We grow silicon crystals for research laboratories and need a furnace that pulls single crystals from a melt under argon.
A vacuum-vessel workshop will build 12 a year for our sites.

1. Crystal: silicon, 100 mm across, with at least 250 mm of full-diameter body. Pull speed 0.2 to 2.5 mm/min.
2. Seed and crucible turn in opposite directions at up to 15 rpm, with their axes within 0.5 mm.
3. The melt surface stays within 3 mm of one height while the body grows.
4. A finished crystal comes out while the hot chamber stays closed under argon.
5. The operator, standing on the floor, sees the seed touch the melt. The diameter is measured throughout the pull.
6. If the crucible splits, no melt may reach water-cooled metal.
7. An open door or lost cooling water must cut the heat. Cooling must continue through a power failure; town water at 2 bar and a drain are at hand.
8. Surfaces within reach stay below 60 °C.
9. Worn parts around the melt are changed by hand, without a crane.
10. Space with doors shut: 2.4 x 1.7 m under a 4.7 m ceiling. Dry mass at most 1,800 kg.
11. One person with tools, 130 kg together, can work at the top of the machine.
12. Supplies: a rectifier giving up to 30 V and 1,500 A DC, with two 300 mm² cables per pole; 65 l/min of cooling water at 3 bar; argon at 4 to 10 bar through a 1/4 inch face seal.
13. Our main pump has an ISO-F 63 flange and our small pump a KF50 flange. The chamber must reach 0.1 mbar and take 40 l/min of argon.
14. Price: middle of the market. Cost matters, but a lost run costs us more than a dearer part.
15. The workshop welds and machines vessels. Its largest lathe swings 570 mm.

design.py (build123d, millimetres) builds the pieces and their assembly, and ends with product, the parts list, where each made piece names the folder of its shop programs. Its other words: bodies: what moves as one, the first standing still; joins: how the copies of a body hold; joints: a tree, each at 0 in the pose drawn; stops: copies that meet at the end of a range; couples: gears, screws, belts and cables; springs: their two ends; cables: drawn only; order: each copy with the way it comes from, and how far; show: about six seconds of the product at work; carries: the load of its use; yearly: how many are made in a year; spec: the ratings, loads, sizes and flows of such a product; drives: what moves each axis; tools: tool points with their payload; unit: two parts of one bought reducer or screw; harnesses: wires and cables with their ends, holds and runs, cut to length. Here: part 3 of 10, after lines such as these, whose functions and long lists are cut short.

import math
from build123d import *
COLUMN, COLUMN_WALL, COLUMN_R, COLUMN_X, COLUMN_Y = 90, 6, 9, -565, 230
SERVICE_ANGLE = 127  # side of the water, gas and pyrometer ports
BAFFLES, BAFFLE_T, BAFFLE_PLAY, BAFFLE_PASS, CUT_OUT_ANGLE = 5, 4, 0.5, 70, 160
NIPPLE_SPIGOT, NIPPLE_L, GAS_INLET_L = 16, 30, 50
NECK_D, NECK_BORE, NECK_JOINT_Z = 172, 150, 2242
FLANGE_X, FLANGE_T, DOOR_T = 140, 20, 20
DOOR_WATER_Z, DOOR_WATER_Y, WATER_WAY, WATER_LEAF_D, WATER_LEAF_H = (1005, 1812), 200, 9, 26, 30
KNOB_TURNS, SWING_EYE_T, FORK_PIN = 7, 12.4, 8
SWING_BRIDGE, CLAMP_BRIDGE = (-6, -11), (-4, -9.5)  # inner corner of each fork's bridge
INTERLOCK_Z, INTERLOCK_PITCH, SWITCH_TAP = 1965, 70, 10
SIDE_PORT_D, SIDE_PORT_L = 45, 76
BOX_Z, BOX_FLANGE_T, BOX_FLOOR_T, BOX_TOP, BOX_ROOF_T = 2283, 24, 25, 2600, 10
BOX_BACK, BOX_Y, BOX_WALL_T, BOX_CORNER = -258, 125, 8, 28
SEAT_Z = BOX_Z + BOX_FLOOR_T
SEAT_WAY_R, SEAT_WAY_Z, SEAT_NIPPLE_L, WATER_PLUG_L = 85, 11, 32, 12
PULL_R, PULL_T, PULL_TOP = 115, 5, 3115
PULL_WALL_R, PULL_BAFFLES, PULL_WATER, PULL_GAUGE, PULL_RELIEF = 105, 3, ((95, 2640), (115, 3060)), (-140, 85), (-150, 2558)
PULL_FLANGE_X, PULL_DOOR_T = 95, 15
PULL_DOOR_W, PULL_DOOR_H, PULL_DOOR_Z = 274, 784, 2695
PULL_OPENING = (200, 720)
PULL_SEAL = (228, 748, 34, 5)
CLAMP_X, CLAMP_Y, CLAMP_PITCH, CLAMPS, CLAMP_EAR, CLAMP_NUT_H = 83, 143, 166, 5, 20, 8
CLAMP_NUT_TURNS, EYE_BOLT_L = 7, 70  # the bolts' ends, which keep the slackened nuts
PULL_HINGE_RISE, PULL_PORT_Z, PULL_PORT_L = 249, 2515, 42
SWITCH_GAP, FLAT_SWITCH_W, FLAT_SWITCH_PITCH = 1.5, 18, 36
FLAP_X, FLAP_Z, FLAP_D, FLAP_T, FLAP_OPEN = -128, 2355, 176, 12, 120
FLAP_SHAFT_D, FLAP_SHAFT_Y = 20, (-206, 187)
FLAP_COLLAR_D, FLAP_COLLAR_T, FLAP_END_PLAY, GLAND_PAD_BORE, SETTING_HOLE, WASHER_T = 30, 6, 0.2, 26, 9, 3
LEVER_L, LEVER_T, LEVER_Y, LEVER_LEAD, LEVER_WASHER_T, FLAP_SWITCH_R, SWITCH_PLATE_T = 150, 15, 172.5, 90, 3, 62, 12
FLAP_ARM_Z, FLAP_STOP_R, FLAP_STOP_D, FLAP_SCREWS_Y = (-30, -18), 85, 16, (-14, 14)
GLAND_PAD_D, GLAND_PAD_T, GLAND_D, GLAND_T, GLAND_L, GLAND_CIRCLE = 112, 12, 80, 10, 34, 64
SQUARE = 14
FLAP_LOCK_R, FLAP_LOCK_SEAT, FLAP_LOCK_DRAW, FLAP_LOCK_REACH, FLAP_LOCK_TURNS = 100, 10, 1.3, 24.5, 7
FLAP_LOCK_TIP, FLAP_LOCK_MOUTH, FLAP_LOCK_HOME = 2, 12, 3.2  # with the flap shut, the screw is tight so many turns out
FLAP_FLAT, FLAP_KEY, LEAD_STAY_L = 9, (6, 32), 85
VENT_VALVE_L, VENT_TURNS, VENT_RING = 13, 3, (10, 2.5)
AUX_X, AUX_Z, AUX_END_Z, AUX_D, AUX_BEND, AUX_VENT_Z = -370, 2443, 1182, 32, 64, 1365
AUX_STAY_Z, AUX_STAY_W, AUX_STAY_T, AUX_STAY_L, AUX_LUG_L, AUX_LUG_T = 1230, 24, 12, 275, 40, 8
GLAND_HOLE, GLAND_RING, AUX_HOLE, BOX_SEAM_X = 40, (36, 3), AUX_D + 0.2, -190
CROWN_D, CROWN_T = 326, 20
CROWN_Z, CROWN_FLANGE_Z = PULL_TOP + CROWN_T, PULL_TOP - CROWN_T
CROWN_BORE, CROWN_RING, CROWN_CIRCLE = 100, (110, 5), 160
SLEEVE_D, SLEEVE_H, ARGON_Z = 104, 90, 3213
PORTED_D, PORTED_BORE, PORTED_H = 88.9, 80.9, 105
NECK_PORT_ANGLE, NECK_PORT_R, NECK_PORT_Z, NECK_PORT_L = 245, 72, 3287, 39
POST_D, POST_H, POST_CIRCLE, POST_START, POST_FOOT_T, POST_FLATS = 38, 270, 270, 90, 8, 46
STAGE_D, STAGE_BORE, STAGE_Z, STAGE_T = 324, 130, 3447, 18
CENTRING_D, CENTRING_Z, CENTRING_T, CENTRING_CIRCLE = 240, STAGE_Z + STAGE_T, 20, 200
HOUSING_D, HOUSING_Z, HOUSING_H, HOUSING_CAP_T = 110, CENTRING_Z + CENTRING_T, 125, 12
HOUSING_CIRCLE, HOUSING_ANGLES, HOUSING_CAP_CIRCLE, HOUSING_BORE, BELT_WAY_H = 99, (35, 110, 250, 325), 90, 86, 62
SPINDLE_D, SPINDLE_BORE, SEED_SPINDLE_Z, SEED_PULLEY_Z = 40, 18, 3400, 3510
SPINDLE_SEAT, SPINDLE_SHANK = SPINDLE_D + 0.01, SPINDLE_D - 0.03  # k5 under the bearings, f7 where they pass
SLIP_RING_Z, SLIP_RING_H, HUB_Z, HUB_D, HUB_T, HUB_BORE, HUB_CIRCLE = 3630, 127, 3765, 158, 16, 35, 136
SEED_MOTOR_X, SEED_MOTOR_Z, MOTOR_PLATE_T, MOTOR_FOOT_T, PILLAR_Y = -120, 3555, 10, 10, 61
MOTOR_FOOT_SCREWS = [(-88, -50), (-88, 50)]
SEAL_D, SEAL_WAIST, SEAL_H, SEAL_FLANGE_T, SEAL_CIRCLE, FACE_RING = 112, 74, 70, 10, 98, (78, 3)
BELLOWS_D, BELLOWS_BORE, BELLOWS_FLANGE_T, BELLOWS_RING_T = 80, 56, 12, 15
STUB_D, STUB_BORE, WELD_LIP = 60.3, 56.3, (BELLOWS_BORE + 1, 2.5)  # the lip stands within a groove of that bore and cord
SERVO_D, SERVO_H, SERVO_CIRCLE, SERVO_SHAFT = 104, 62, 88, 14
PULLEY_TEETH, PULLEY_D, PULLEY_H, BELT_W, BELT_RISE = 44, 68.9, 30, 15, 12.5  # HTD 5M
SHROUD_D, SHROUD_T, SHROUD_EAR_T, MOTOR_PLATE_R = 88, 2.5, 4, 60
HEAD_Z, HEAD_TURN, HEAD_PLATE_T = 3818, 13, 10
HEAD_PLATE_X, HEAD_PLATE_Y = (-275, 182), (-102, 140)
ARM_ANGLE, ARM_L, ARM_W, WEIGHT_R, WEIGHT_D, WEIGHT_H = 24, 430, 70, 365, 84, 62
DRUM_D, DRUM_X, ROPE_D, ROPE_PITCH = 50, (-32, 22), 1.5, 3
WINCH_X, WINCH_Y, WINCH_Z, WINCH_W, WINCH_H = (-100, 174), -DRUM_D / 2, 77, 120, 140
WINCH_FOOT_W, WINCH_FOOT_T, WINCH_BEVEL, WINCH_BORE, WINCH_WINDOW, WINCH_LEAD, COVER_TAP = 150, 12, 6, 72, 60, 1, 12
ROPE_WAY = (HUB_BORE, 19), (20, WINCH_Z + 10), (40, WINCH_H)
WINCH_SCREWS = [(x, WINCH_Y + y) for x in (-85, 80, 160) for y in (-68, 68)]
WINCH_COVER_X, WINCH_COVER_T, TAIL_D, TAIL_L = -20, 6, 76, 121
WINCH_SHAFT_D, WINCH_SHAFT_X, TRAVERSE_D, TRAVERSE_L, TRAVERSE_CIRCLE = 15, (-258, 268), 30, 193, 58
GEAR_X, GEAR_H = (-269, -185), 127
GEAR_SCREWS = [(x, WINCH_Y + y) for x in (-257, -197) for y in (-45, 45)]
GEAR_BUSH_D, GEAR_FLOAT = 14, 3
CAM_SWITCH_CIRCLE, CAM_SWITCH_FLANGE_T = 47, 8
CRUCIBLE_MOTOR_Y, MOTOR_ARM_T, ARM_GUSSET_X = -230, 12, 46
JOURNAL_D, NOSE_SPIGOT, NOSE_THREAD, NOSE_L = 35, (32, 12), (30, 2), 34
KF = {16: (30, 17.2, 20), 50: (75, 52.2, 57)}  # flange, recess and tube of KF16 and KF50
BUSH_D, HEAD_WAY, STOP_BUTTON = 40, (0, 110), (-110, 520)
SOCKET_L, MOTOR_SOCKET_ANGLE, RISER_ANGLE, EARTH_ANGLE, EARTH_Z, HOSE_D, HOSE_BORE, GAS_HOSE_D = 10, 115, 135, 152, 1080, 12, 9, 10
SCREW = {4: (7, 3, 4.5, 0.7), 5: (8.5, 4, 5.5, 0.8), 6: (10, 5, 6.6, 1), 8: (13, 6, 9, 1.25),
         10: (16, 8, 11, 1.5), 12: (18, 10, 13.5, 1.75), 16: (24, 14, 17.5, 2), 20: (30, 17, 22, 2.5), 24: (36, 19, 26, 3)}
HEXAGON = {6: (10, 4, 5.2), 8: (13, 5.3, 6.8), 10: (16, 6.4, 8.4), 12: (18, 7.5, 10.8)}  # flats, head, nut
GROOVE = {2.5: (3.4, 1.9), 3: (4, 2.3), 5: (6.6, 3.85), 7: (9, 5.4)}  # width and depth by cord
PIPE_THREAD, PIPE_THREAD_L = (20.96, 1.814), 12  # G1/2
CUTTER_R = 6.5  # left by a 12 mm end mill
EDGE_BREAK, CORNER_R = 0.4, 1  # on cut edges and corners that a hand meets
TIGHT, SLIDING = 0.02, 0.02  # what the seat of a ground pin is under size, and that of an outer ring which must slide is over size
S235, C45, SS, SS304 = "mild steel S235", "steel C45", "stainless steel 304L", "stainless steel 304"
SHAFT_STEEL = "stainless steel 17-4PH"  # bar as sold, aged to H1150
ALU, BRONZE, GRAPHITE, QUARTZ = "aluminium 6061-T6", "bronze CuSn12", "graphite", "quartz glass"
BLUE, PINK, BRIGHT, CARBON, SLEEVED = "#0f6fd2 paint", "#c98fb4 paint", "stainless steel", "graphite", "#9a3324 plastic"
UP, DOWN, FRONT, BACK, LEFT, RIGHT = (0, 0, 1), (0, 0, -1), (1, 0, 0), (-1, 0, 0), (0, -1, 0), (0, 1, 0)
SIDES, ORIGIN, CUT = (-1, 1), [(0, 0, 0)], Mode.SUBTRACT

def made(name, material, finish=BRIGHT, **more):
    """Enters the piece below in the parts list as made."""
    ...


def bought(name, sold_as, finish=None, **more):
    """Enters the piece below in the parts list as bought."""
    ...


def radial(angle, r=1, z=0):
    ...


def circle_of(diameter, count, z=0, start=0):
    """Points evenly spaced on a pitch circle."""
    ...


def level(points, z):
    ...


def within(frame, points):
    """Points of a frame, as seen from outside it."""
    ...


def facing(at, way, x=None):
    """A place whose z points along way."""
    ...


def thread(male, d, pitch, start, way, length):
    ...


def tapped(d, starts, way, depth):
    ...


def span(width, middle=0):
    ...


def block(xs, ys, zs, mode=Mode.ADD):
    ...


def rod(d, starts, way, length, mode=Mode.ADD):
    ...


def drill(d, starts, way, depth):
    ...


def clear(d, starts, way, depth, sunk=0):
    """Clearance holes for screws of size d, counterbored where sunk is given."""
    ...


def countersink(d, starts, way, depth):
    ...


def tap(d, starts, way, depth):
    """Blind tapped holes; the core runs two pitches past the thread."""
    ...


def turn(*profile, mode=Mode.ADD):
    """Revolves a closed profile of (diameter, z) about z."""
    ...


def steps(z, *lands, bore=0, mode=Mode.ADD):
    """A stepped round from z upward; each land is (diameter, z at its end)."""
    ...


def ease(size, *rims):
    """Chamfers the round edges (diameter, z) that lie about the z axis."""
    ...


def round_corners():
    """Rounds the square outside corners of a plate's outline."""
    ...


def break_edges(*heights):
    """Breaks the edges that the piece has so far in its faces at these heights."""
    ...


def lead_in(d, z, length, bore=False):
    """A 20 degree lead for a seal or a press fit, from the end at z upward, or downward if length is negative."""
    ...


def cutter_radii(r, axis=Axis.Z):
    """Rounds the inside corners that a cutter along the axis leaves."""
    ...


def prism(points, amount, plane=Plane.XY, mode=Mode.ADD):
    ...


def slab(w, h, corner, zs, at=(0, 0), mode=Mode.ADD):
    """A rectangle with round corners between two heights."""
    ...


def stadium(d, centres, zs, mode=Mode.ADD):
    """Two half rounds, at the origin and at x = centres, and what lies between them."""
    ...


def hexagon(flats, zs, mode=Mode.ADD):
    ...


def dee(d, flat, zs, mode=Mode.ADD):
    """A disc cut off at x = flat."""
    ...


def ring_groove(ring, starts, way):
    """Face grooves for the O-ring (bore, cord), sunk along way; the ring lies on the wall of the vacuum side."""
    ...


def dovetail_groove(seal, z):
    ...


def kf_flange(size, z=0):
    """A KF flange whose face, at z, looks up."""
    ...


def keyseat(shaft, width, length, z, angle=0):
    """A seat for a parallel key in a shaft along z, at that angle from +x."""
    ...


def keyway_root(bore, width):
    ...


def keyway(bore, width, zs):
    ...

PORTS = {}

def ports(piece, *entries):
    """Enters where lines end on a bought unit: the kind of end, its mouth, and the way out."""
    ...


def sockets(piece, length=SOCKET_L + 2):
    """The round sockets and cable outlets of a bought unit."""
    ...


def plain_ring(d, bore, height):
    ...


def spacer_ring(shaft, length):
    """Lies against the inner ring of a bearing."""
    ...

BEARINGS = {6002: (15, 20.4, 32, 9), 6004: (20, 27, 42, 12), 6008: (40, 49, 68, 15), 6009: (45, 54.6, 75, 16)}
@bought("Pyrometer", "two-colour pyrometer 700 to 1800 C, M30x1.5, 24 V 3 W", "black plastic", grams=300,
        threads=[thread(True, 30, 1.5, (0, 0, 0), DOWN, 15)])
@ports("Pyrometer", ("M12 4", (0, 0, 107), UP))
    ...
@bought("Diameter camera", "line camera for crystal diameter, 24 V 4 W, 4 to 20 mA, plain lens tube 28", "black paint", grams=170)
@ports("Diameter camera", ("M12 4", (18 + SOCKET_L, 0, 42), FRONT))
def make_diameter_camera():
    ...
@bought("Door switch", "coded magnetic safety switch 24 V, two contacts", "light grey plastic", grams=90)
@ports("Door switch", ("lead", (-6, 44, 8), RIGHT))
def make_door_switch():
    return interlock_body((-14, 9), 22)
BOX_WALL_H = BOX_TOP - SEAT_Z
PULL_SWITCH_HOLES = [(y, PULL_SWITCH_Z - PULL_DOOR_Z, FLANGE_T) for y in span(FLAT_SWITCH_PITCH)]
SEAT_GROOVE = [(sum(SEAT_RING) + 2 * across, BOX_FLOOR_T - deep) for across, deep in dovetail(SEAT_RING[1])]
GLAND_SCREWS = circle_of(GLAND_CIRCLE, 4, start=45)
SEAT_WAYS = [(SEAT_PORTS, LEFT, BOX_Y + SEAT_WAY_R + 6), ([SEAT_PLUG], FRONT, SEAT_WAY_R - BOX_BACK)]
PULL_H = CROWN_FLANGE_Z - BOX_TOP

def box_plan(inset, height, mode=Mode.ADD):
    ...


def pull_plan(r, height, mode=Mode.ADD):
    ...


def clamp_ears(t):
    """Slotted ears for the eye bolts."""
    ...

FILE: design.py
@made("Valve box neck", SS)
def make_valve_box_neck():
    return plain_ring(NECK_D, NECK_BORE, BOX_Z - NECK_JOINT_Z - BOX_FLANGE_T)


@made("Valve box floor", SS, "#a9aec3 paint", inside=BRIGHT)
def make_valve_box_floor():
    with BuildPart() as floor:
        box_plan(0, BOX_FLOOR_T)
        break_edges(0)
        drill(NECK_BORE, ORIGIN, UP, BOX_FLOOR_T)
        turn(*SEAT_GROOVE, mode=CUT)
        for way in SEAT_WAYS:  # water round the flap's seal
            drill(WATER_WAY, *way)
    return floor.part


@made("Seat nipple", SS, threads=[thread(True, *PIPE_THREAD, (0, 0, SEAT_NIPPLE_L), DOWN, 14)])
def make_seat_nipple():
    """Its thin neck clears the pull flange."""
    with BuildPart() as nipple:
        steps(0, (15, SEAT_NIPPLE_L - 14), (PIPE_THREAD[0], SEAT_NIPPLE_L), bore=WATER_WAY)  # G1/2
        ease(1.3, (PIPE_THREAD[0], SEAT_NIPPLE_L))
    return nipple.part


@made("Water plug", SS)
def make_water_plug():
    with BuildPart() as plug:
        steps(-WATER_PLUG_L, (WATER_WAY - 0.1, 0))
        ease(1, (WATER_WAY - 0.1, 0))  # for the weld
    return plug.part


@made("Valve box wall", SS, "#a9aec3 paint", inside=BRIGHT)
def make_valve_box_wall():
    with BuildPart() as wall:
        box_plan(0, BOX_WALL_H)
        box_plan(BOX_WALL_T, BOX_WALL_H, CUT)
        block((BOX_SEAM_X, PULL_FLANGE_X), (0, BOX_Y), (0, BOX_WALL_H), CUT)  # the far leg is short, to clear the brake's ram
        drill(GLAND_HOLE, [(FLAP_X, -BOX_Y, FLAP_Z - SEAT_Z)], RIGHT, BOX_WALL_T)
        drill(AUX_HOLE, [(BOX_BACK, 0, AUX_Z - SEAT_Z)], FRONT, BOX_WALL_T)
    return wall.part


@made("Valve box side", SS, "#a9aec3 paint", inside=BRIGHT)
def make_valve_box_side():
    """Its x and y are the machine's x and z, its top looks inward."""
    with BuildPart() as side:
        block((BOX_SEAM_X, PULL_FLANGE_X), (0, BOX_WALL_H), (0, BOX_WALL_T))
        drill(GLAND_HOLE, [(FLAP_X, FLAP_Z - SEAT_Z, 0)], UP, BOX_WALL_T)
        drill(KF[16][2], [(PULL_RELIEF[0], PULL_RELIEF[1] - SEAT_Z, 0)], UP, BOX_WALL_T)
    return side.part


@made("Valve box roof", SS, "#8ff5f5 paint", inside=BRIGHT)
def make_valve_box_roof():
    with BuildPart() as roof:
        box_plan(BOX_WALL_T, BOX_ROOF_T)
        pull_plan(PULL_WALL_R - PULL_T, BOX_ROOF_T, CUT)
        drill(KF[16][2], level([PULL_GAUGE], 0), UP, BOX_ROOF_T)
    return roof.part


def pull_sheet(r):
    pull_plan(r, PULL_H)
    pull_plan(r - PULL_T, PULL_H, CUT)


@made("Pull wall", SS)
def make_pull_wall():
    with BuildPart() as wall:
        pull_sheet(PULL_WALL_R)
    return wall.part


@made("Pull baffle", SS)
def make_pull_baffle():
    with BuildPart() as strip:
        pull_plan(PULL_R - PULL_T - BAFFLE_PLAY, BAFFLE_T)
        pull_plan(PULL_WALL_R, BAFFLE_T, CUT)
        block((PULL_FLANGE_X - BAFFLE_PASS, PULL_FLANGE_X), (-PULL_R, 0), (0, BAFFLE_T), CUT)
    return strip.part


@made("Pull shell", SS)
def make_pull_shell():
    """The water jacket of the pull chamber."""
    with BuildPart() as shell:
        pull_sheet(PULL_R)
        for angle, z in PULL_WATER:
            drill(NIPPLE_SPIGOT, [(0, 0, z - BOX_TOP)], radial(angle), PULL_R + 1)
    return shell.part


@made("Pull flange", SS)
def make_pull_flange():
    """Lies flat about the door's middle: x across, y up, the seal face on top."""
    with BuildPart() as flange:
        block(span(PULL_DOOR_W), (BOX_Z - PULL_DOOR_Z, PULL_TOP - PULL_DOOR_Z), (0, FLANGE_T))
        clamp_ears(FLANGE_T)
        round_corners()
        slab(*PULL_OPENING, 20, (0, FLANGE_T), mode=CUT)
        break_edges(0, FLANGE_T)
        dovetail_groove(PULL_SEAL, FLANGE_T)
        tap(4, PULL_SWITCH_HOLES, DOWN, SWITCH_TAP)
    return flange.part


@made("Pull door", SS, "#7c7392 paint", inside=BRIGHT)
def make_pull_door():
    with BuildPart() as door:
        slab(PULL_DOOR_W, PULL_DOOR_H, 14, (0, PULL_DOOR_T))
        slab(130, 40, 6, (0, PULL_DOOR_T), at=(0, 6 - PULL_DOOR_H / 2))  # finger tab
        clamp_ears(PULL_DOOR_T)
        round_corners()
        break_edges(0, PULL_DOOR_T)
        drill(60, [(0, PULL_PORT_Z - PULL_DOOR_Z, 0)], UP, PULL_DOOR_T)
    return door.part


@made("Clamp fork", SS304)
def make_clamp_fork():
    """The pin is the origin; the bridge behind the slot stops the bolt square to the door's edge."""
    seat = PULL_FLANGE_X - CLAMP_X
    with BuildPart() as fork:
        prism([(seat, 8), (-9, 8), (-9, -14), (0, -14), (seat, -8)], CLAMP_EAR, Plane.XY.offset(-CLAMP_EAR / 2))
        block((CLAMP_BRIDGE[0], seat), (-14, 8), span(9.4), CUT)
        block((-9, seat), (CLAMP_BRIDGE[1], 8), span(9.4), CUT)
        drill(FORK_PIN - TIGHT, [(0, 0, -CLAMP_EAR / 2)], UP, CLAMP_EAR)
    return fork.part


@bought("Clamp pin", "ISO2338 8x20")
def make_clamp_pin():
    return plain_ring(FORK_PIN, 0, CLAMP_EAR)


@bought("Eye bolt", "eye bolt DIN 444 LB M8x70, stainless", BRIGHT, grams=36, threads=[thread(True, 8, 1.25, (EYE_BOLT_L, 0, 0), BACK, 55)])
def make_eye_bolt():
    with BuildPart() as bolt:
        steps(-4.5, (18, 4.5))
        rod(8, ORIGIN, FRONT, EYE_BOLT_L)
        drill(8.05, [(0, 0, -4.5)], UP, 9)
    return bolt.part


@bought("Clamp nut", "flange nut DIN 6923 M8, stainless", BRIGHT, grams=7, threads=tapped(8, ORIGIN, UP, CLAMP_NUT_H))
def make_clamp_nut():
    with BuildPart() as nut:
        hexagon(13, (0, CLAMP_NUT_H))
        turn((0, 0), (17, 0), (17, 1.2), (12, 2.4), (0, 2.4))
        drill(8, ORIGIN, UP, CLAMP_NUT_H)
    return nut.part


@bought("Keeper nut", "ISO4035 M8", BRIGHT)
def make_keeper_nut():
    """Locked on the eye bolt's end, it keeps the clamp nut from dropping off."""
    with BuildPart() as nut:
        hexagon(HEXAGON[8][0], (0, 4))
        drill(8, ORIGIN, UP, 4)
    return nut.part


@bought("Flat switch", "flat inductive safety switch 24 V, 4 mm, active face on top", "light grey plastic", grams=30)
@ports("Flat switch", ("lead", (25, 0, 6), FRONT))
def make_flat_switch():
    with BuildPart() as switch:
        slab(50, FLAT_SWITCH_W, 2, (0, 12))
        clear(4, [(x, 0, 12) for x in span(FLAT_SWITCH_PITCH)], DOWN, 12, sunk=4)
    return switch.part


@bought("Edge switch", "flat inductive safety switch 24 V, 4 mm, active face on its long side", "light grey plastic", grams=30)
@ports("Edge switch", *PORTS["Flat switch"])
def make_edge_switch():
    """Its active face looks along -y, at the pull door's top edge."""
    with BuildPart() as switch:
        add(make_flat_switch())
        block(span(20), (-FLAT_SWITCH_W / 2 - 0.3, 0), (1, 11))
    return switch.part


@made("Gland pad", SS, "#7046cf paint", inside=BRIGHT)
def make_gland_pad():
    with BuildPart() as pad:
        steps(-BOX_WALL_T, (GLAND_HOLE - 0.4, 0), (GLAND_PAD_D, GLAND_PAD_T), bore=GLAND_PAD_BORE)
        drill(FLAP_COLLAR_D + 1, [(0, 0, GLAND_PAD_T)], DOWN, FLAP_COLLAR_T + FLAP_END_PLAY)  # holds the shaft's collar against the gland
        ease(0.5, (GLAND_HOLE - 0.4, -BOX_WALL_T))
        ease(EDGE_BREAK, (GLAND_PAD_D, GLAND_PAD_T))
        ring_groove(GLAND_RING, [(0, 0, GLAND_PAD_T)], DOWN)
        drill(6, GLAND_SCREWS, UP, GLAND_PAD_T)
    return pad.part


GLAND_Y = -BOX_Y - GLAND_PAD_T


@made("Flap gland", "bronze CuAl10", "#e8d680 paint")
def make_flap_gland():
    with BuildPart() as gland:
        steps(0, (GLAND_D, GLAND_T), (40, GLAND_L), bore=FLAP_SHAFT_D)
        ease(0.5, (GLAND_D, 0), (GLAND_D, GLAND_T), (40, GLAND_L))
        lead_in(FLAP_SHAFT_D, 0, 2, bore=True)
        clear(6, GLAND_SCREWS, UP, GLAND_T)
    return gland.part


SHAFT_RINGS_Y = [s * (depth - GLAND_Y) for s in SIDES for depth in (7, 15)]


@made("Flap shaft", SHAFT_STEEL)
def make_flap_shaft():
    """Its z is the machine's y; its x points along the arm, its y to the disc's side."""
    outer, inner = FLAP_SHAFT_Y
    d, collar = FLAP_SHAFT_D - 0.06, GLAND_Y + FLAP_END_PLAY / 2
    with BuildPart() as shaft:
        steps(outer + 20, (d, collar), (FLAP_COLLAR_D, collar + FLAP_COLLAR_T), (d, LEVER_Y))
        lead_in(d, LEVER_Y, -1)
        with BuildSketch(Plane.XY.offset(LEVER_Y)):  # for the lever
            Rectangle(SQUARE, SQUARE)
            Circle(9, mode=Mode.INTERSECT)
        extrude(amount=inner - LEVER_Y)
        tap(6, [(0, 0, inner)], DOWN, 14)
        block(span(SQUARE), span(SQUARE), (outer, outer + 20))  # for a spanner
        for y in SHAFT_RINGS_Y:
            steps(y - 1.7, (FLAP_SHAFT_D, y + 1.7), bore=16, mode=CUT)
        keyseat(FLAP_SHAFT_D, *FLAP_KEY, 0, -90)
        block(span(FLAP_SHAFT_D), (FLAP_FLAT, FLAP_SHAFT_D), span(56), CUT)  # takes the arm's set screws and vents their holes
    return shaft.part


FLAP_LOCK_L = FLAP_LOCK_REACH + LEVER_T + 3


@made("Flap lock screw", "bronze CuAl10", "bronze", threads=[thread(True, 12, 1.75, (0, 0, 13), UP, FLAP_LOCK_L - 18)])
def make_flap_lock_screw():
    """Rides in the lever. Its cone draws the shut flap down with 45 N m; the 35 mbar that the relief valve allows lift it with 9."""
    pin, head = FLAP_LOCK_SEAT - 0.4, FLAP_LOCK_L
    with BuildPart() as screw:
        turn((0, 0), (FLAP_LOCK_TIP, 0), (pin, 10), (0, 10))
        steps(10, (pin, 13), (12, head - 5), (pin, head), (32, head + 14))  # the head is knurled
        ease(1, (12, 13), (32, head), (32, head + 14))
    return screw.part


@made("Flap lever", SS304, threads=tapped(12, [(FLAP_LOCK_R, 0, 0)], UP, LEVER_T))
def make_flap_lever():
    """The flap's 4 N m take 27 N at its grip."""
    with BuildPart() as lever:
        with BuildSketch():
            Circle(20)
            with Locations((LEVER_L / 2, 0)):
                SlotCenterToCenter(LEVER_L, 24)
            RectangleRounded(SQUARE + 0.2, SQUARE + 0.2, 1, mode=CUT)
        extrude(amount=LEVER_T)
        drill(8, [(LEVER_L, 0, 0)], UP, LEVER_T)
        drill(12, [(FLAP_LOCK_R, 0, 0)], UP, LEVER_T)
    return lever.part


@made("Lever washer", SS304)
def make_lever_washer():
    return plain_ring(26, SCREW[6][2], LEVER_WASHER_T)


@bought("Lever grip", "fixed taper grip 23 x 65, stud M8", "black plastic", grams=45, threads=[thread(True, 8, 1.25, (0, 0, 0), DOWN, 9)])
def make_lever_grip():
    with BuildPart() as grip:
        turn((0, -9), (8, -9), (8, 0), (17, 0), (23, 65), (0, 65))
        fillet(grip.edges().sort_by(Axis.Z)[-1], 6)
    return grip.part


FLAP_SWITCHES = [Rot(0, 0, angle) * Pos(FLAP_SWITCH_R, 0, SWITCH_PLATE_T) * Rot(0, 0, lead)  # open and shut
                 for angle, lead in ((-LEVER_LEAD - FLAP_OPEN, -90), (-LEVER_LEAD, 90))]
FLAP_LOCK_SEATS = [radial(angle - LEVER_LEAD, FLAP_LOCK_R) for angle in (-FLAP_OPEN, FLAP_LOCK_DRAW)]
FLAT_SWITCH_SCREWS = [(x, 0, 0) for x in span(FLAT_SWITCH_PITCH)]


@made("Switch plate", SS304)
def make_switch_plate():
    """Lies on the far gland; with the flap open and shut, a switch sees the lever and a seat takes its lock screw."""
    with BuildPart() as plate:
        with BuildSketch():
            Circle(GLAND_D / 2 + 2)
            for x, y, _ in FLAP_LOCK_SEATS:
                SlotCenterPoint((x / 2, y / 2), (x, y), 54)
            with Locations(FLAP_SWITCHES[0] * Pos(LEAD_STAY_L / 2, 0, -SWITCH_PLATE_T)):  # the lower switch's lead is tied to this finger
                SlotCenterToCenter(LEAD_STAY_L, 12)
            Circle(20.5, mode=CUT)
        extrude(amount=SWITCH_PLATE_T)
        drill(SETTING_HOLE, GLAND_SCREWS, UP, SWITCH_PLATE_T)  # the plate turns 2.7 degrees each way, to set the lock screw's draw
        drill(FLAP_LOCK_SEAT, FLAP_LOCK_SEATS, UP, SWITCH_PLATE_T)
        chamfer(plate.edges(Select.LAST).filter_by(GeomType.CIRCLE).group_by(Axis.Z)[-1], (FLAP_LOCK_MOUTH - FLAP_LOCK_SEAT) / 2)
        drill(4, [hole for spot in FLAP_SWITCHES for hole in within(spot, FLAT_SWITCH_SCREWS)], DOWN, SWITCH_PLATE_T)
    return plate.part


@made("Flap arm", SS)
def make_flap_arm():
    """As it lies shut, about the shaft's axis."""
    with BuildPart() as arm:
        rod(42, [(0, -25, 0)], RIGHT, 50)
        block((0, 20 - FLAP_X), span(50), FLAP_ARM_Z)
        block(span(42), span(50), (FLAP_ARM_Z[0], 0))
        cutter_radii(CUTTER_R, Axis.Y)
        drill(FLAP_SHAFT_D, [(0, -25, 0)], RIGHT, 50)
        block(span(FLAP_KEY[0] + 0.05), span(50), (0, keyway_root(FLAP_SHAFT_D, FLAP_KEY[0])), CUT)
        drill(16.5, [(-FLAP_X, 0, FLAP_ARM_Z[0])], UP, 12)
        drill(8, [(0, y, 0) for y in FLAP_SCREWS_Y], DOWN, 30)
    return arm.part


@made("Flap disc", SS)
def make_flap_disc():
    """Hangs loosely in the arm, so that it settles flat on the seat."""
    shoulder, top = (FLAP_Z - SEAT_Z + z for z in FLAP_ARM_Z)
    with BuildPart() as disc:
        steps(0, (FLAP_D, FLAP_T), (26, shoulder), (16, top + 0.3), (12, top + 1.65), (16, top + 5))
        ease(0.8, (FLAP_D, 0), (FLAP_D, FLAP_T), (16, top + 5))
    return disc.part


@made("Flap stop", SS)
def make_flap_stop():
    return plain_ring(FLAP_STOP_D, 0, 2 * (BOX_Y - BOX_WALL_T))


AUX_WALL, AUX_FLANGE_L = 2, 14
AUX_REACH, AUX_DROP = BOX_BACK + BOX_WALL_T - AUX_X, AUX_Z - AUX_END_Z - AUX_FLANGE_L


@made("Pump pipe", SS)
def make_pump_pipe():
    """Pumps the pull chamber alone. Its origin is the corner of its two straights."""
    with BuildPart() as pipe:
        with BuildLine(Plane.XZ):
            FilletPolyline((AUX_REACH, 0), (0, 0), (0, -AUX_DROP), radius=AUX_BEND)
        with BuildSketch(Plane.YZ.offset(AUX_REACH)):
            Circle(AUX_D / 2)
            Circle(AUX_D / 2 - AUX_WALL, mode=CUT)
        sweep()
        drill(KF[16][2], [(0, 0, AUX_VENT_Z - AUX_Z)], LEFT, AUX_D)
    return pipe.part


AUX_STAY = Pos(AUX_X, 0, 0) * Rot(0, 0, SERVICE_ANGLE)
AUX_STAY_SCREW = [(AUX_LUG_L, 0, 0)]


@made("Pipe stay", S235, BLUE, threads=tapped(8, AUX_STAY_SCREW, UP, AUX_STAY_T))
def make_pipe_stay():
    """Reaches from the far column to the pump pipe's lug, and takes the pull of the pump's hose off the pipe."""
    with BuildPart() as stay:
        with BuildSketch():
            SlotCenterPoint(((AUX_LUG_L + AUX_STAY_L) / 2, 0), (AUX_STAY_L, 0), AUX_STAY_W)
            with Locations(AUX_STAY.inverse() * Pos(COLUMN_X, COLUMN_Y)):
                RectangleRounded(COLUMN, COLUMN, COLUMN_R, mode=CUT)
        extrude(amount=AUX_STAY_T)
        drill(8, AUX_STAY_SCREW, UP, AUX_STAY_T)
    return stay.part

@made("Pipe lug", SS)
def make_pipe_lug():
    with BuildPart() as lug:
        stadium(AUX_STAY_W, AUX_LUG_L, (0, AUX_LUG_T))
        block(span(AUX_STAY_W), span(AUX_STAY_W), (0, AUX_LUG_T), CUT)
        drill(AUX_D, ORIGIN, UP, AUX_LUG_T)
        clear(8, AUX_STAY_SCREW, UP, AUX_LUG_T)
    return lug.part


@made("Pump pipe flange", SS)
def make_pump_pipe_flange():
    with BuildPart() as flange:
        steps(-AUX_FLANGE_L, (AUX_D, -3))
        kf_flange(50)  # KF50
        drill(AUX_D - 2 * AUX_WALL, ORIGIN, DOWN, AUX_FLANGE_L)
    return flange.part


VENT_SEAT_Z = GROOVE[VENT_RING[1]][1] - VENT_VALVE_L


@made("Vent valve", SS, threads=tapped(8, [(0, 0, -VENT_VALVE_L + 2)], UP, VENT_VALVE_L - 4.5))
def make_vent_valve():
    with BuildPart() as valve:
        steps(-VENT_VALVE_L, (19, -3))
        kf_flange(16)  # KF16
        steps(-VENT_VALVE_L, (VENT_RING[0] + 2 * VENT_RING[1], VENT_SEAT_Z), (8, 0), mode=CUT)
    return valve.part


VENT_SHANK, VENT_WAY, VENT_WAY_Z = 12, 2.5, -2


@made("Vent screw", "bronze CuAl10", "bronze", threads=[thread(True, 8, 1.25, (0, 0, -VENT_SHANK), UP, VENT_SHANK - 4)])
def make_vent_screw():
    """When its head lifts off the O-ring, air passes through the shank into the pull chamber."""
    with BuildPart() as screw:
        steps(-VENT_SHANK, (8, -4), (6.2, 0), (20, 8))  # the head is knurled
        ease(0.8, (8, -VENT_SHANK), (20, 0), (20, 8))
        drill(VENT_WAY, ORIGIN, DOWN, VENT_SHANK)
        drill(VENT_WAY, [(-4, 0, VENT_WAY_Z)], FRONT, 8)
    return screw.part


# ---------------------------------------------------------------- neck, posts and seed rotation

POSTS = circle_of(POST_CIRCLE, 3, start=POST_START)
CROWN_SCREWS = circle_of(CROWN_CIRCLE, 6, CROWN_T)
PORTED_Z = CROWN_Z + SLEEVE_H
SEED_SEAL_Z = CENTRING_Z - SEAL_H
NECK_BELLOWS_Z = PORTED_Z + PORTED_H + BELLOWS_RING_T
HOUSING_SCREWS = [radial(angle, HOUSING_CIRCLE / 2) for angle in HOUSING_ANGLES]
HOUSING_TOP = HOUSING_Z + HOUSING_H
FLOATING_BEARING_Z = HOUSING_TOP - BEARINGS[6008][3] - 0.2
SERVO_SCREWS = circle_of(SERVO_CIRCLE, 4, start=45)
PILLARS = [(0, s * PILLAR_Y, 0) for s in SIDES]
PILLAR_H = SEED_MOTOR_Z - MOTOR_PLATE_T - HOUSING_Z - MOTOR_FOOT_T


@made("Crown flange", SS)
def make_crown_flange():
    """Closes the pull chamber and its jacket; the crown plate lifts off it with neck and head."""
    with BuildPart() as flange:
        dee(CROWN_D, PULL_FLANGE_X, (0, CROWN_T))
        ease(EDGE_BREAK, (CROWN_D, 0), (CROWN_D, CROWN_T))
        drill(CROWN_BORE, ORIGIN, UP, CROWN_T)
        ring_groove(CROWN_RING, [(0, 0, CROWN_T)], DOWN)
        tap(8, CROWN_SCREWS, DOWN, 12.5)
    return flange.part


@made("Crown plate", SS, "#30e6c6 paint", inside=BRIGHT, threads=tapped(16, POSTS, UP, CROWN_T))
def make_crown_plate():
    with BuildPart() as plate:
        steps(0, (CROWN_D, CROWN_T), bore=PORTED_BORE)
        ease(EDGE_BREAK, (CROWN_D, 0), (CROWN_D, CROWN_T))
        drill(16, POSTS, UP, CROWN_T)
        clear(8, CROWN_SCREWS, DOWN, CROWN_T, sunk=10)
    return plate.part


@made("Gas sleeve", SS, "#a03cbc paint", inside=BRIGHT)
def make_gas_sleeve():
    with BuildPart() as sleeve:
        steps(0, (SLEEVE_D, SLEEVE_H), bore=PORTED_BORE)
        drill(8, [(0, 0, ARGON_Z - CROWN_Z)], LEFT, SLEEVE_D)
    return sleeve.part


@made("Ported tube", SS, "#b09a28 paint", inside=BRIGHT)
def make_ported_tube():
    with BuildPart() as tube:
        steps(0, (PORTED_D, PORTED_H), bore=PORTED_BORE)
        drill(SIDE_PORT_D, [(0, -PORTED_D, NECK_PORT_Z - PORTED_Z)], RIGHT, 2 * PORTED_D)
    return tube.part


@made("Bellows ring", SS, "#1fc43c paint", inside=BRIGHT)
def make_bellows_ring():
    with BuildPart() as ring:
        steps(0, (90, BELLOWS_RING_T), bore=BELLOWS_BORE)
        ring_groove(WELD_LIP, [(0, 0, BELLOWS_RING_T)], DOWN)
    return ring.part


@made("Neck bellows", "stainless steel 316L")
def make_neck_bellows():
    return plain_ring(BELLOWS_D, BELLOWS_BORE, SEED_SEAL_Z - BELLOWS_FLANGE_T - NECK_BELLOWS_Z)  # the envelope of its leaves


@made("Bellows flange", SS)
def make_bellows_flange():
    with BuildPart() as flange:
        steps(-BELLOWS_FLANGE_T, (SEAL_D, 0), bore=BELLOWS_BORE)
        ease(0.5, (SEAL_D, -BELLOWS_FLANGE_T), (SEAL_D, 0), (BELLOWS_BORE, 0))
        ring_groove(FACE_RING, ORIGIN, DOWN)
        ring_groove(WELD_LIP, [(0, 0, -BELLOWS_FLANGE_T)], UP)
        drill(6, circle_of(SEAL_CIRCLE, 4, start=45), DOWN, BELLOWS_FLANGE_T)
    return flange.part


@made("Post", C45, "#bd7d58 paint", threads=[thread(True, 16, 2, (0, 0, -3.5), DOWN, 16), *tapped(16, [(0, 0, POST_H)], DOWN, 40)])
def make_post():
    with BuildPart() as post:
        steps(0.5 - CROWN_T, (16, -3.5), (13, 0), (55, POST_FOOT_T), (POST_D, POST_H))
        ease(1.4, (16, 0.5 - CROWN_T), (POST_D, POST_H))
        for s in SIDES:
            block(span(55), (s * POST_FLATS / 2, s * 28), (0, POST_FOOT_T), CUT)  # spanner flats
        tap(16, [(0, 0, POST_H)], DOWN, 40)
    return post.part


@made("Post lock nut", C45, "#a62fa8 paint", threads=tapped(16, ORIGIN, UP, 13))
def make_post_lock_nut():
    with BuildPart() as nut:
        steps(0, (POST_D, 13), bore=16)
        ease(1, (POST_D, 0), (POST_D, 13))
        for angle in range(0, 360, 90):
            drill(5, [radial(angle, POST_D / 2 - 4, 6.5)], radial(angle), 4)  # for a pin spanner
    return nut.part


@made("Levelling screw", C45, "#4fb3a5 paint", threads=[thread(True, 16, 2, (0, 0, -22), DOWN, 48)])
def make_levelling_screw():
    with BuildPart() as screw:
        steps(-70, (16, -22), (13, -18))
        ease(1.4, (16, -70))
        hexagon(27, (-18, 0))
        tap(8, ORIGIN, DOWN, 14)
    return screw.part


@made("Stage plate", S235, "#e6dc55 paint")
def make_stage_plate():
    with BuildPart() as plate:
        steps(0, (STAGE_D, STAGE_T), bore=STAGE_BORE)
        ease(1, (STAGE_D, 0), (STAGE_D, STAGE_T))
        clear(8, level(POSTS, STAGE_T), DOWN, STAGE_T, sunk=9)
        drill(8, circle_of(CENTRING_CIRCLE, 3), UP, STAGE_T)
    return plate.part


@made("Centring lug", S235, "#a8543c paint")
def make_centring_lug():
    with BuildPart() as lug:
        block(span(16), span(25), (0, 22))
        drill(8, [(-8, 0, CENTRING_T / 2)], FRONT, 16)
    return lug.part


@made("Centring plate", C45, "#b088f0 paint")
def make_centring_plate():
    with BuildPart() as plate:
        steps(0, (CENTRING_D, CENTRING_T), (HOUSING_BORE - 0.1, CENTRING_T + 4), bore=60)  # the spigot centres the housing
        drill(68 + SLIDING, [(0, 0, CENTRING_T - 15)], UP, 19)  # seat of bearing 6008, which carries the head
        ease(1, (CENTRING_D, 0), (CENTRING_D, CENTRING_T), (HOUSING_BORE - 0.1, CENTRING_T + 4), (68 + SLIDING, CENTRING_T + 4))
        drill(11, circle_of(CENTRING_CIRCLE, 3), UP, CENTRING_T)
        clear(6, HOUSING_SCREWS, UP, CENTRING_T, sunk=7)
        tap(6, circle_of(SEAL_CIRCLE, 4), UP, 13)
        tap(6, level(MOTOR_FOOT_SCREWS, CENTRING_T), DOWN, 13)
    return plate.part


@made("Seed housing", ALU, "#48b2b4 paint")
def make_seed_housing():
    with BuildPart() as housing:
        steps(0, (HOUSING_D, HOUSING_H))
        steps(0, (HOUSING_BORE, HOUSING_H - 25), (60, HOUSING_H - 16), (68 + SLIDING, HOUSING_H), mode=CUT)  # bearing 6008 floats in its seat
        ease(0.5, (HOUSING_BORE, 0), (68 + SLIDING, HOUSING_H))
        block((-HOUSING_D, 0), span(78), (0, BELT_WAY_H), CUT)  # way for the belt
        tap(6, HOUSING_SCREWS, UP, 20)
        tap(5, circle_of(HOUSING_CAP_CIRCLE, 4, HOUSING_H), DOWN, 16)
    return housing.part


@made("Housing cap", ALU, "#1f72d6 paint")
def make_housing_cap():
    with BuildPart() as cap:
        steps(0, (HOUSING_D, HOUSING_CAP_T), bore=60)
        ease(0.5, (HOUSING_D, HOUSING_CAP_T), (60, HOUSING_CAP_T))
        clear(5, circle_of(HOUSING_CAP_CIRCLE, 4, HOUSING_CAP_T), DOWN, HOUSING_CAP_T, sunk=5.5)
        tap(5, [radial(SERVICE_ANGLE, HOUSING_D / 2, HOUSING_CAP_T / 2)], radial(SERVICE_ANGLE, -1), 12)  # for the slip ring's tab
    return cap.part


SPINDLE_RING_Z, SPINDLE_L = HEAD_Z + 9, HEAD_Z + 16 - SEED_SPINDLE_Z
HUB_KEY_Z = HUB_Z + 22


@made("Seed spindle", SS304)
def make_seed_spindle():
    z, nose = SEED_SPINDLE_Z, HUB_BORE - 0.07
    with BuildPart() as spindle:
        steps(0, (SPINDLE_SHANK, HOUSING_Z - 17 - z), (SPINDLE_SEAT, HOUSING_Z - z), (48, SEED_PULLEY_Z - z), (SPINDLE_SEAT, HOUSING_TOP + 2 - z),
              (SPINDLE_SHANK, HUB_Z - z), (nose, SPINDLE_RING_Z - 1.7 - z), (31, SPINDLE_RING_Z + 1.7 - z), (nose, SPINDLE_L), bore=SPINDLE_BORE)
        drill(20, [(0, 0, SPINDLE_L)], DOWN, 14)  # seat of the rope guide
        lead_in(SPINDLE_SHANK, 0, 3)
        lead_in(nose, SPINDLE_L, -2)
        ease(0.5, (SPINDLE_SHANK, HUB_Z - z), (20, SPINDLE_L))
        keyseat(HUB_BORE, 6, 32, HUB_KEY_Z - z)
    return spindle.part


@made("Spindle spacer", SS304)
def make_spindle_spacer():
    return spacer_ring(SPINDLE_D, FLOATING_BEARING_Z - SEED_PULLEY_Z - PULLEY_H)


@made("Rope guide", "PEEK", "beige plastic")
def make_rope_guide():
    with BuildPart() as guide:
        steps(-12, (20.06, 0), (24, 1.5), bore=2.5)
        lead_in(20.06, -12, 1.5)
        drill(3, circle_of(12, 3, -12), UP, 14)  # let the head be pumped
    return guide.part


@made("Head hub", C45, "#1c86b4 paint")
def make_head_hub():
    height = HEAD_Z - HEAD_PLATE_T - HUB_Z
    with BuildPart() as hub:
        steps(0, (50, height - HUB_T), (HUB_D, height), bore=HUB_BORE)
        ease(0.5, (50, 0), (HUB_BORE, 0), (HUB_BORE, height), (HUB_D, height - HUB_T), (HUB_D, height))
        keyway(HUB_BORE, 6, (0, height))
        drill(6, [(0, 0, 14)], BACK, 25)
        clear(8, circle_of(HUB_CIRCLE, 4, height - HUB_T), UP, HUB_T)
    return hub.part


SHAFT_SEAL = "magnetic-fluid feedthrough for a 40 mm shaft, two flanges"


@bought("Shaft seal case", SHAFT_SEAL, "#cf6fd2 paint", grams=2400)
def make_shaft_seal_case():
    """The air side is at z = 0."""
    with BuildPart() as case:
        steps(0, (SEAL_D, SEAL_FLANGE_T), (SEAL_WAIST, SEAL_H - SEAL_FLANGE_T), (SEAL_D, SEAL_H), bore=52.2)
        clear(6, circle_of(SEAL_CIRCLE, 4), UP, SEAL_FLANGE_T)
        clear(6, circle_of(SEAL_CIRCLE, 4, SEAL_H, 45), DOWN, SEAL_FLANGE_T)
    return case.part


@bought("Shaft seal sleeve", SHAFT_SEAL, BRIGHT, grams=420)
def make_shaft_seal_sleeve():
    with BuildPart() as sleeve:
        steps(2, (52, SEAL_H - 5), bore=SPINDLE_D - 0.06)  # over its two static O-rings
    return sleeve.part


SLIP_RING = "through-bore slip ring 40 mm, 4 x 10 A and 12 x 2 A"


@bought("Slip ring case", SLIP_RING, "#a6c23e paint", grams=1700)
@ports("Slip ring case", *[(kind, radial(RISER_ANGLE - SERVICE_ANGLE, HOUSING_D / 2 + SOCKET_L, z), radial(RISER_ANGLE - SERVICE_ANGLE))
                           for kind, z in (("M17 7", 108), ("M12 8", 84), ("M12 4", 64))])
def make_slip_ring_case():
    screw_z = HOUSING_TOP + HOUSING_CAP_T / 2 - SLIP_RING_Z
    with BuildPart() as case:
        steps(0, (HOUSING_D, SLIP_RING_H), bore=54.4)
        block(span(6, HOUSING_D / 2), span(16), (2, 14))
        block((HOUSING_D / 2, HOUSING_D / 2 + 3), span(16), (screw_z - 6, -1))  # tab against turning
        block((HOUSING_D / 2 + 1, HOUSING_D / 2 + 3), span(16), (-1, 2))
        clear(5, [(HOUSING_D / 2, 0, screw_z)], FRONT, 3)
        sockets("Slip ring case")
    return case.part


@bought("Slip ring rotor", SLIP_RING, "#8a6cc0 paint", grams=500, threads=tapped(4, [(0, 27, SLIP_RING_H + 4)], LEFT, 7))
@ports("Slip ring rotor", *[("lead", radial(angle, 44, SLIP_RING_H + z), radial(-24)) for angle, z in ((-17, 16), (-31, 16), (-17, 7))])
def make_slip_ring_rotor():
    with BuildPart() as rotor:
        steps(HOUSING_TOP - SLIP_RING_Z, (48, -2), (54, HUB_Z - SLIP_RING_Z), bore=SPINDLE_D + 0.05)
        drill(4, [(0, 0, SLIP_RING_H + 4)], RIGHT, 27)
        with Locations(Rot(0, 0, -24)):  # outlet of the leads
            block((26, 42), span(22), (SLIP_RING_H + 2, SLIP_RING_H + 21))
        sockets("Slip ring rotor", 4)
    return rotor.part


SERVO = "flat servo gearmotor 230 V 50 W, 50:1, 5.4 N m, 60 rpm, with encoder"


@bought("Rotation motor case", SERVO, "#0b0b84 paint", grams=1700,
        threads=tapped(5, SERVO_SCREWS, UP, 14) + tapped(5, level(SERVO_SCREWS, SERVO_H), DOWN, 14))
@ports("Rotation motor case", *[(kind, radial(MOTOR_SOCKET_ANGLE, SERVO_D / 2 + SOCKET_L, z), radial(MOTOR_SOCKET_ANGLE))
                                for kind, z in (("M17 7", 14), ("M12 8", 40))])
def make_rotation_motor_case():
    """Its shaft points down from z = 0; both faces are tapped."""
    with BuildPart() as case:
        steps(0, (SERVO_D, SERVO_H))
        drill(SERVO_SHAFT + 0.1, ORIGIN, UP, 20)
        drill(5, SERVO_SCREWS, UP, 14)
        drill(5, level(SERVO_SCREWS, SERVO_H), DOWN, 14)
        sockets("Rotation motor case")
    return case.part


@bought("Rotation motor encoder", SERVO, "light grey plastic", grams=100)
def make_rotation_motor_encoder():
    with BuildPart() as encoder:
        steps(SERVO_H, (36, SERVO_H + 14), (52, SERVO_H + 28))
    return encoder.part


@bought("Rotation motor shaft", SERVO, "steel", grams=75)
def make_rotation_motor_shaft():
    with BuildPart() as shaft:
        steps(-45, (SERVO_SHAFT, 20))
        block((SERVO_SHAFT / 2 - 1, SERVO_SHAFT), span(SERVO_SHAFT), (-45, -10), CUT)
    return shaft.part


def pulley(bore):
    with BuildPart() as wheel:
        steps(0, (60, 10), (76, 12), (PULLEY_D, 28), (76, PULLEY_H), bore=bore)
        drill(3.2, circle_of(PULLEY_D - 1, PULLEY_TEETH, 12), UP, 16)
        drill(6, [(0, 0, 5)], FRONT, 30)
    return wheel.part


@bought("Spindle pulley", "timing pulley HTD 44-5M-15, bore 40", "aluminium", grams=190, threads=tapped(6, [(30, 0, 5)], BACK, 10))
def make_spindle_pulley():
    return pulley(SPINDLE_D + 0.03)


@bought("Crucible pulley", "timing pulley HTD 44-5M-15, bore 35", "aluminium", grams=215, threads=tapped(6, [(30, 0, 5)], BACK, 12.5))
def make_crucible_pulley():
    return pulley(JOURNAL_D + 0.03)


@bought("Motor pulley", "timing pulley HTD 44-5M-15, bore 14", "aluminium", grams=280, threads=tapped(6, [(30, 0, 5)], BACK, 23))
def make_motor_pulley():
    return pulley(SERVO_SHAFT + 0.03)


def belt(centres):
    """From the spindle's axis along +x. It is laid round its pulleys open and pinned there, so that a change leaves the spindle in place."""
    with BuildPart() as loop:
        with BuildSketch():
            with Locations((centres / 2, 0)):
                SlotCenterToCenter(centres, PULLEY_D + 3.4)
                SlotCenterToCenter(centres, PULLEY_D, mode=CUT)
        extrude(amount=BELT_W)
    return loop.part


@bought("Seed belt", "PU timing belt HTD 460-5M-15 with pin joint", "black rubber", material="rubber PU")
def make_seed_belt():
    return belt(-SEED_MOTOR_X)


@bought("Crucible belt", "PU timing belt HTD 680-5M-15 with pin joint", "black rubber", material="rubber PU")
def make_crucible_belt():
    return belt(-CRUCIBLE_MOTOR_Y)


@made("Motor foot", S235, "#9a2a9e paint", threads=tapped(8, PILLARS, UP, MOTOR_FOOT_T))
def make_motor_foot():
    """About the motor's axis; its slots tension the belt."""
    with BuildPart() as foot:
        slab(78, 2 * PILLAR_Y + 24, 8, (0, MOTOR_FOOT_T), at=(9, 0))
        drill(8, PILLARS, UP, MOTOR_FOOT_T)
        with BuildSketch():
            with Locations(*[(x - SEED_MOTOR_X, y) for x, y in MOTOR_FOOT_SCREWS]):
                SlotCenterToCenter(6, 7.1)
        extrude(amount=MOTOR_FOOT_T, mode=CUT)
    return foot.part


@made("Motor pillar", SS304, threads=[thread(True, 8, 1.25, (0, 0, -1.8), DOWN, 8)])
def make_motor_pillar():
    with BuildPart() as pillar:
        steps(0.2 - MOTOR_FOOT_T, (8, -1.8), (6.2, 0))
        ease(0.8, (8, 0.2 - MOTOR_FOOT_T))
        hexagon(14, (0, PILLAR_H))
        tap(6, [(0, 0, PILLAR_H)], DOWN, 13)
    return pillar.part


@made("Motor plate", ALU, "#2c9440 paint")
def make_motor_plate():
    with BuildPart() as plate:
        with BuildSketch():
            Circle(MOTOR_PLATE_R)
            SlotCenterToCenter(2 * PILLAR_Y, 20, rotation=90)
            Circle(15, mode=CUT)
        extrude(amount=MOTOR_PLATE_T)
        clear(5, SERVO_SCREWS, UP, MOTOR_PLATE_T, sunk=5.5)
        clear(6, PILLARS, UP, MOTOR_PLATE_T)
        tap(5, [(-MOTOR_PLATE_R, 0, MOTOR_PLATE_T / 2)], FRONT, 10)  # for the guard
    return plate.part


@made("Seed belt guard", "PA12", PINK)
def make_seed_belt_guard():
    """About the motor's axis. It slides in between the motor's foot and plate, up to the housing."""
    top, reach, tab = PILLAR_H - 0.5, -SEED_MOTOR_X, -MOTOR_PLATE_R - SHROUD_EAR_T
    with BuildPart() as guard:
        stadium(SHROUD_D, reach, (0, top))
        stadium(SHROUD_D - 2 * SHROUD_T, reach, (SHROUD_T, top - SHROUD_T), CUT)
        stadium(SERVO_SHAFT + 4, reach, (top - SHROUD_T, top), CUT)
        drill(HOUSING_D + 6, [(reach, 0, 0)], UP, top)
        block((tab, 1 - SHROUD_D / 2), span(16), (top - SHROUD_EAR_T, top))
        block((tab, -MOTOR_PLATE_R), span(16), (top, PILLAR_H + MOTOR_PLATE_T))
        clear(5, [(tab, 0, PILLAR_H + MOTOR_PLATE_T / 2)], FRONT, SHROUD_EAR_T)
    return guard.part


# ---------------------------------------------------------------- head and winch

def on_winch(x, way=FRONT):
    """A place on the drum's axis, in the head's frame."""
    return facing((x, WINCH_Y, WINCH_Z), way, UP)


WINCH_FACES = [on_winch(WINCH_X[0], BACK), on_winch(WINCH_X[1]), facing((WINCH_COVER_X, WINCH_Y - WINCH_W / 2, WINCH_Z), LEFT, UP)]
COVER_SCREWS = circle_of(SEAL_CIRCLE, 4, start=45)


@made("Head plate", S235, "#ecebe6 paint")
def make_head_plate():
    with BuildPart() as plate:
        with BuildSketch():
            with Locations((sum(HEAD_PLATE_X) / 2, sum(HEAD_PLATE_Y) / 2)):
                RectangleRounded(HEAD_PLATE_X[1] - HEAD_PLATE_X[0], HEAD_PLATE_Y[1] - HEAD_PLATE_Y[0], 6)
            with Locations(radial(ARM_ANGLE, ARM_L / 2)):
                RectangleRounded(ARM_L, ARM_W, 6, rotation=ARM_ANGLE)
            with Locations(radial(ARM_ANGLE, WEIGHT_R - 20)):
                SlotCenterToCenter(100, 11, rotation=ARM_ANGLE, mode=CUT)
            Circle(18, mode=CUT)
        extrude(amount=HEAD_PLATE_T)
        drill(BUSH_D, level([HEAD_WAY], 0), UP, HEAD_PLATE_T)
        break_edges(0, HEAD_PLATE_T)
        drill(8, circle_of(HUB_CIRCLE, 4), UP, HEAD_PLATE_T)
        drill(6, level(WINCH_SCREWS, 0), UP, HEAD_PLATE_T)
        drill(GEAR_BUSH_D, level(GEAR_SCREWS, 0), UP, HEAD_PLATE_T)
    return plate.part


@made("Balance weight", SS304)
def make_balance_weight():
    with BuildPart() as weight:
        steps(0, (WEIGHT_D, WEIGHT_H))
        chamfer(weight.edges().filter_by(GeomType.CIRCLE), 1)
        tap(10, ORIGIN, UP, 20)
    return weight.part


CAM_SWITCH, CAM_SWITCH_SCREWS = on_winch(GEAR_X[0], BACK), circle_of(CAM_SWITCH_CIRCLE, 3)


@made("Winch box", ALU, "#d23a2e paint", inside="aluminium")
def make_winch_box():
    with BuildPart() as box:
        block(WINCH_X, span(WINCH_W, WINCH_Y), (0, WINCH_H))
        block(WINCH_X, span(WINCH_FOOT_W, WINCH_Y), (0, WINCH_FOOT_T))
        corners = box.edges().filter_by(Axis.X).filter_by(lambda edge: not edge.is_interior)
        bevelled = corners.group_by(Axis.Z)[-1].sort_by(Axis.Y)[0]
        chamfer(bevelled, WINCH_BEVEL)
        chamfer(corners - [bevelled], EDGE_BREAK)
        chamfer(box.faces().filter_by(Plane.YZ).edges(), EDGE_BREAK)
        clear(6, level(WINCH_SCREWS, 0), UP, WINCH_FOOT_T)
        drill(WINCH_BORE, [(WINCH_X[0], WINCH_Y, WINCH_Z)], FRONT, WINCH_X[1] - WINCH_X[0])
        drill(WINCH_WINDOW, [WINCH_FACES[2].position], RIGHT, WINCH_W / 2)
        steps(0, *ROPE_WAY, mode=CUT)  # spindle's socket and the rope's way
        chamfer([edge for edge in edges().filter_by(GeomType.CIRCLE) if edge.radius == WINCH_BORE / 2], WINCH_LEAD)
        ease(WINCH_LEAD, (HUB_BORE, 0))
        for face in WINCH_FACES:
            inward = -face.z_axis.direction
            ring_groove(FACE_RING, [face.position], inward)
            tap(5, within(face, COVER_SCREWS), inward, COVER_TAP)
    return box.part


@made("Winch cover", ALU, "#dcdad6 paint")
def make_winch_cover():
    with BuildPart() as cover:
        steps(0, (SEAL_D, WINCH_COVER_T))
        break_edges(WINCH_COVER_T)
        countersink(5, level(COVER_SCREWS, WINCH_COVER_T), DOWN, WINCH_COVER_T)
    return cover.part


@made("Tail cover", ALU, "#a9d9e2 paint", inside="aluminium")
def make_tail_cover():
    end = WINCH_SHAFT_X[1] - WINCH_X[1]
    with BuildPart() as cover:
        steps(-3, (WINCH_BORE - 0.05, 0), (SEAL_D, SEAL_FLANGE_T), (TAIL_D, TAIL_L))
        chamfer(cover.edges().sort_by(Axis.Z)[-1], 2)
        steps(-3, (44, end - 9), (32 - TIGHT, end), (28, end + 3), mode=CUT)  # ends in the seat of bearing 6002
        ease(0.5, (WINCH_BORE - 0.05, -3), (44, -3), (32 - TIGHT, end - 9), (SEAL_D, SEAL_FLANGE_T))
        clear(5, COVER_SCREWS, UP, SEAL_FLANGE_T)
        tap(4, circle_of(TRAVERSE_CIRCLE, 3, -3), UP, 12)
    return cover.part


@made("Traverse nut", BRONZE, "bronze", threads=[thread(False, TRAVERSE_D, ROPE_PITCH, (0, 0, -6), UP, 30)])
def make_traverse_nut():
    with BuildPart() as nut:
        steps(-6, (70, 0), (43.95, 24), bore=TRAVERSE_D)
        ease(0.5, (70, -6), (43.95, 24))
        clear(4, circle_of(TRAVERSE_CIRCLE, 3), DOWN, 6)
        drill(3.5, [(0, 18.5, -6)], UP, 30)  # vents the cover
    return nut.part
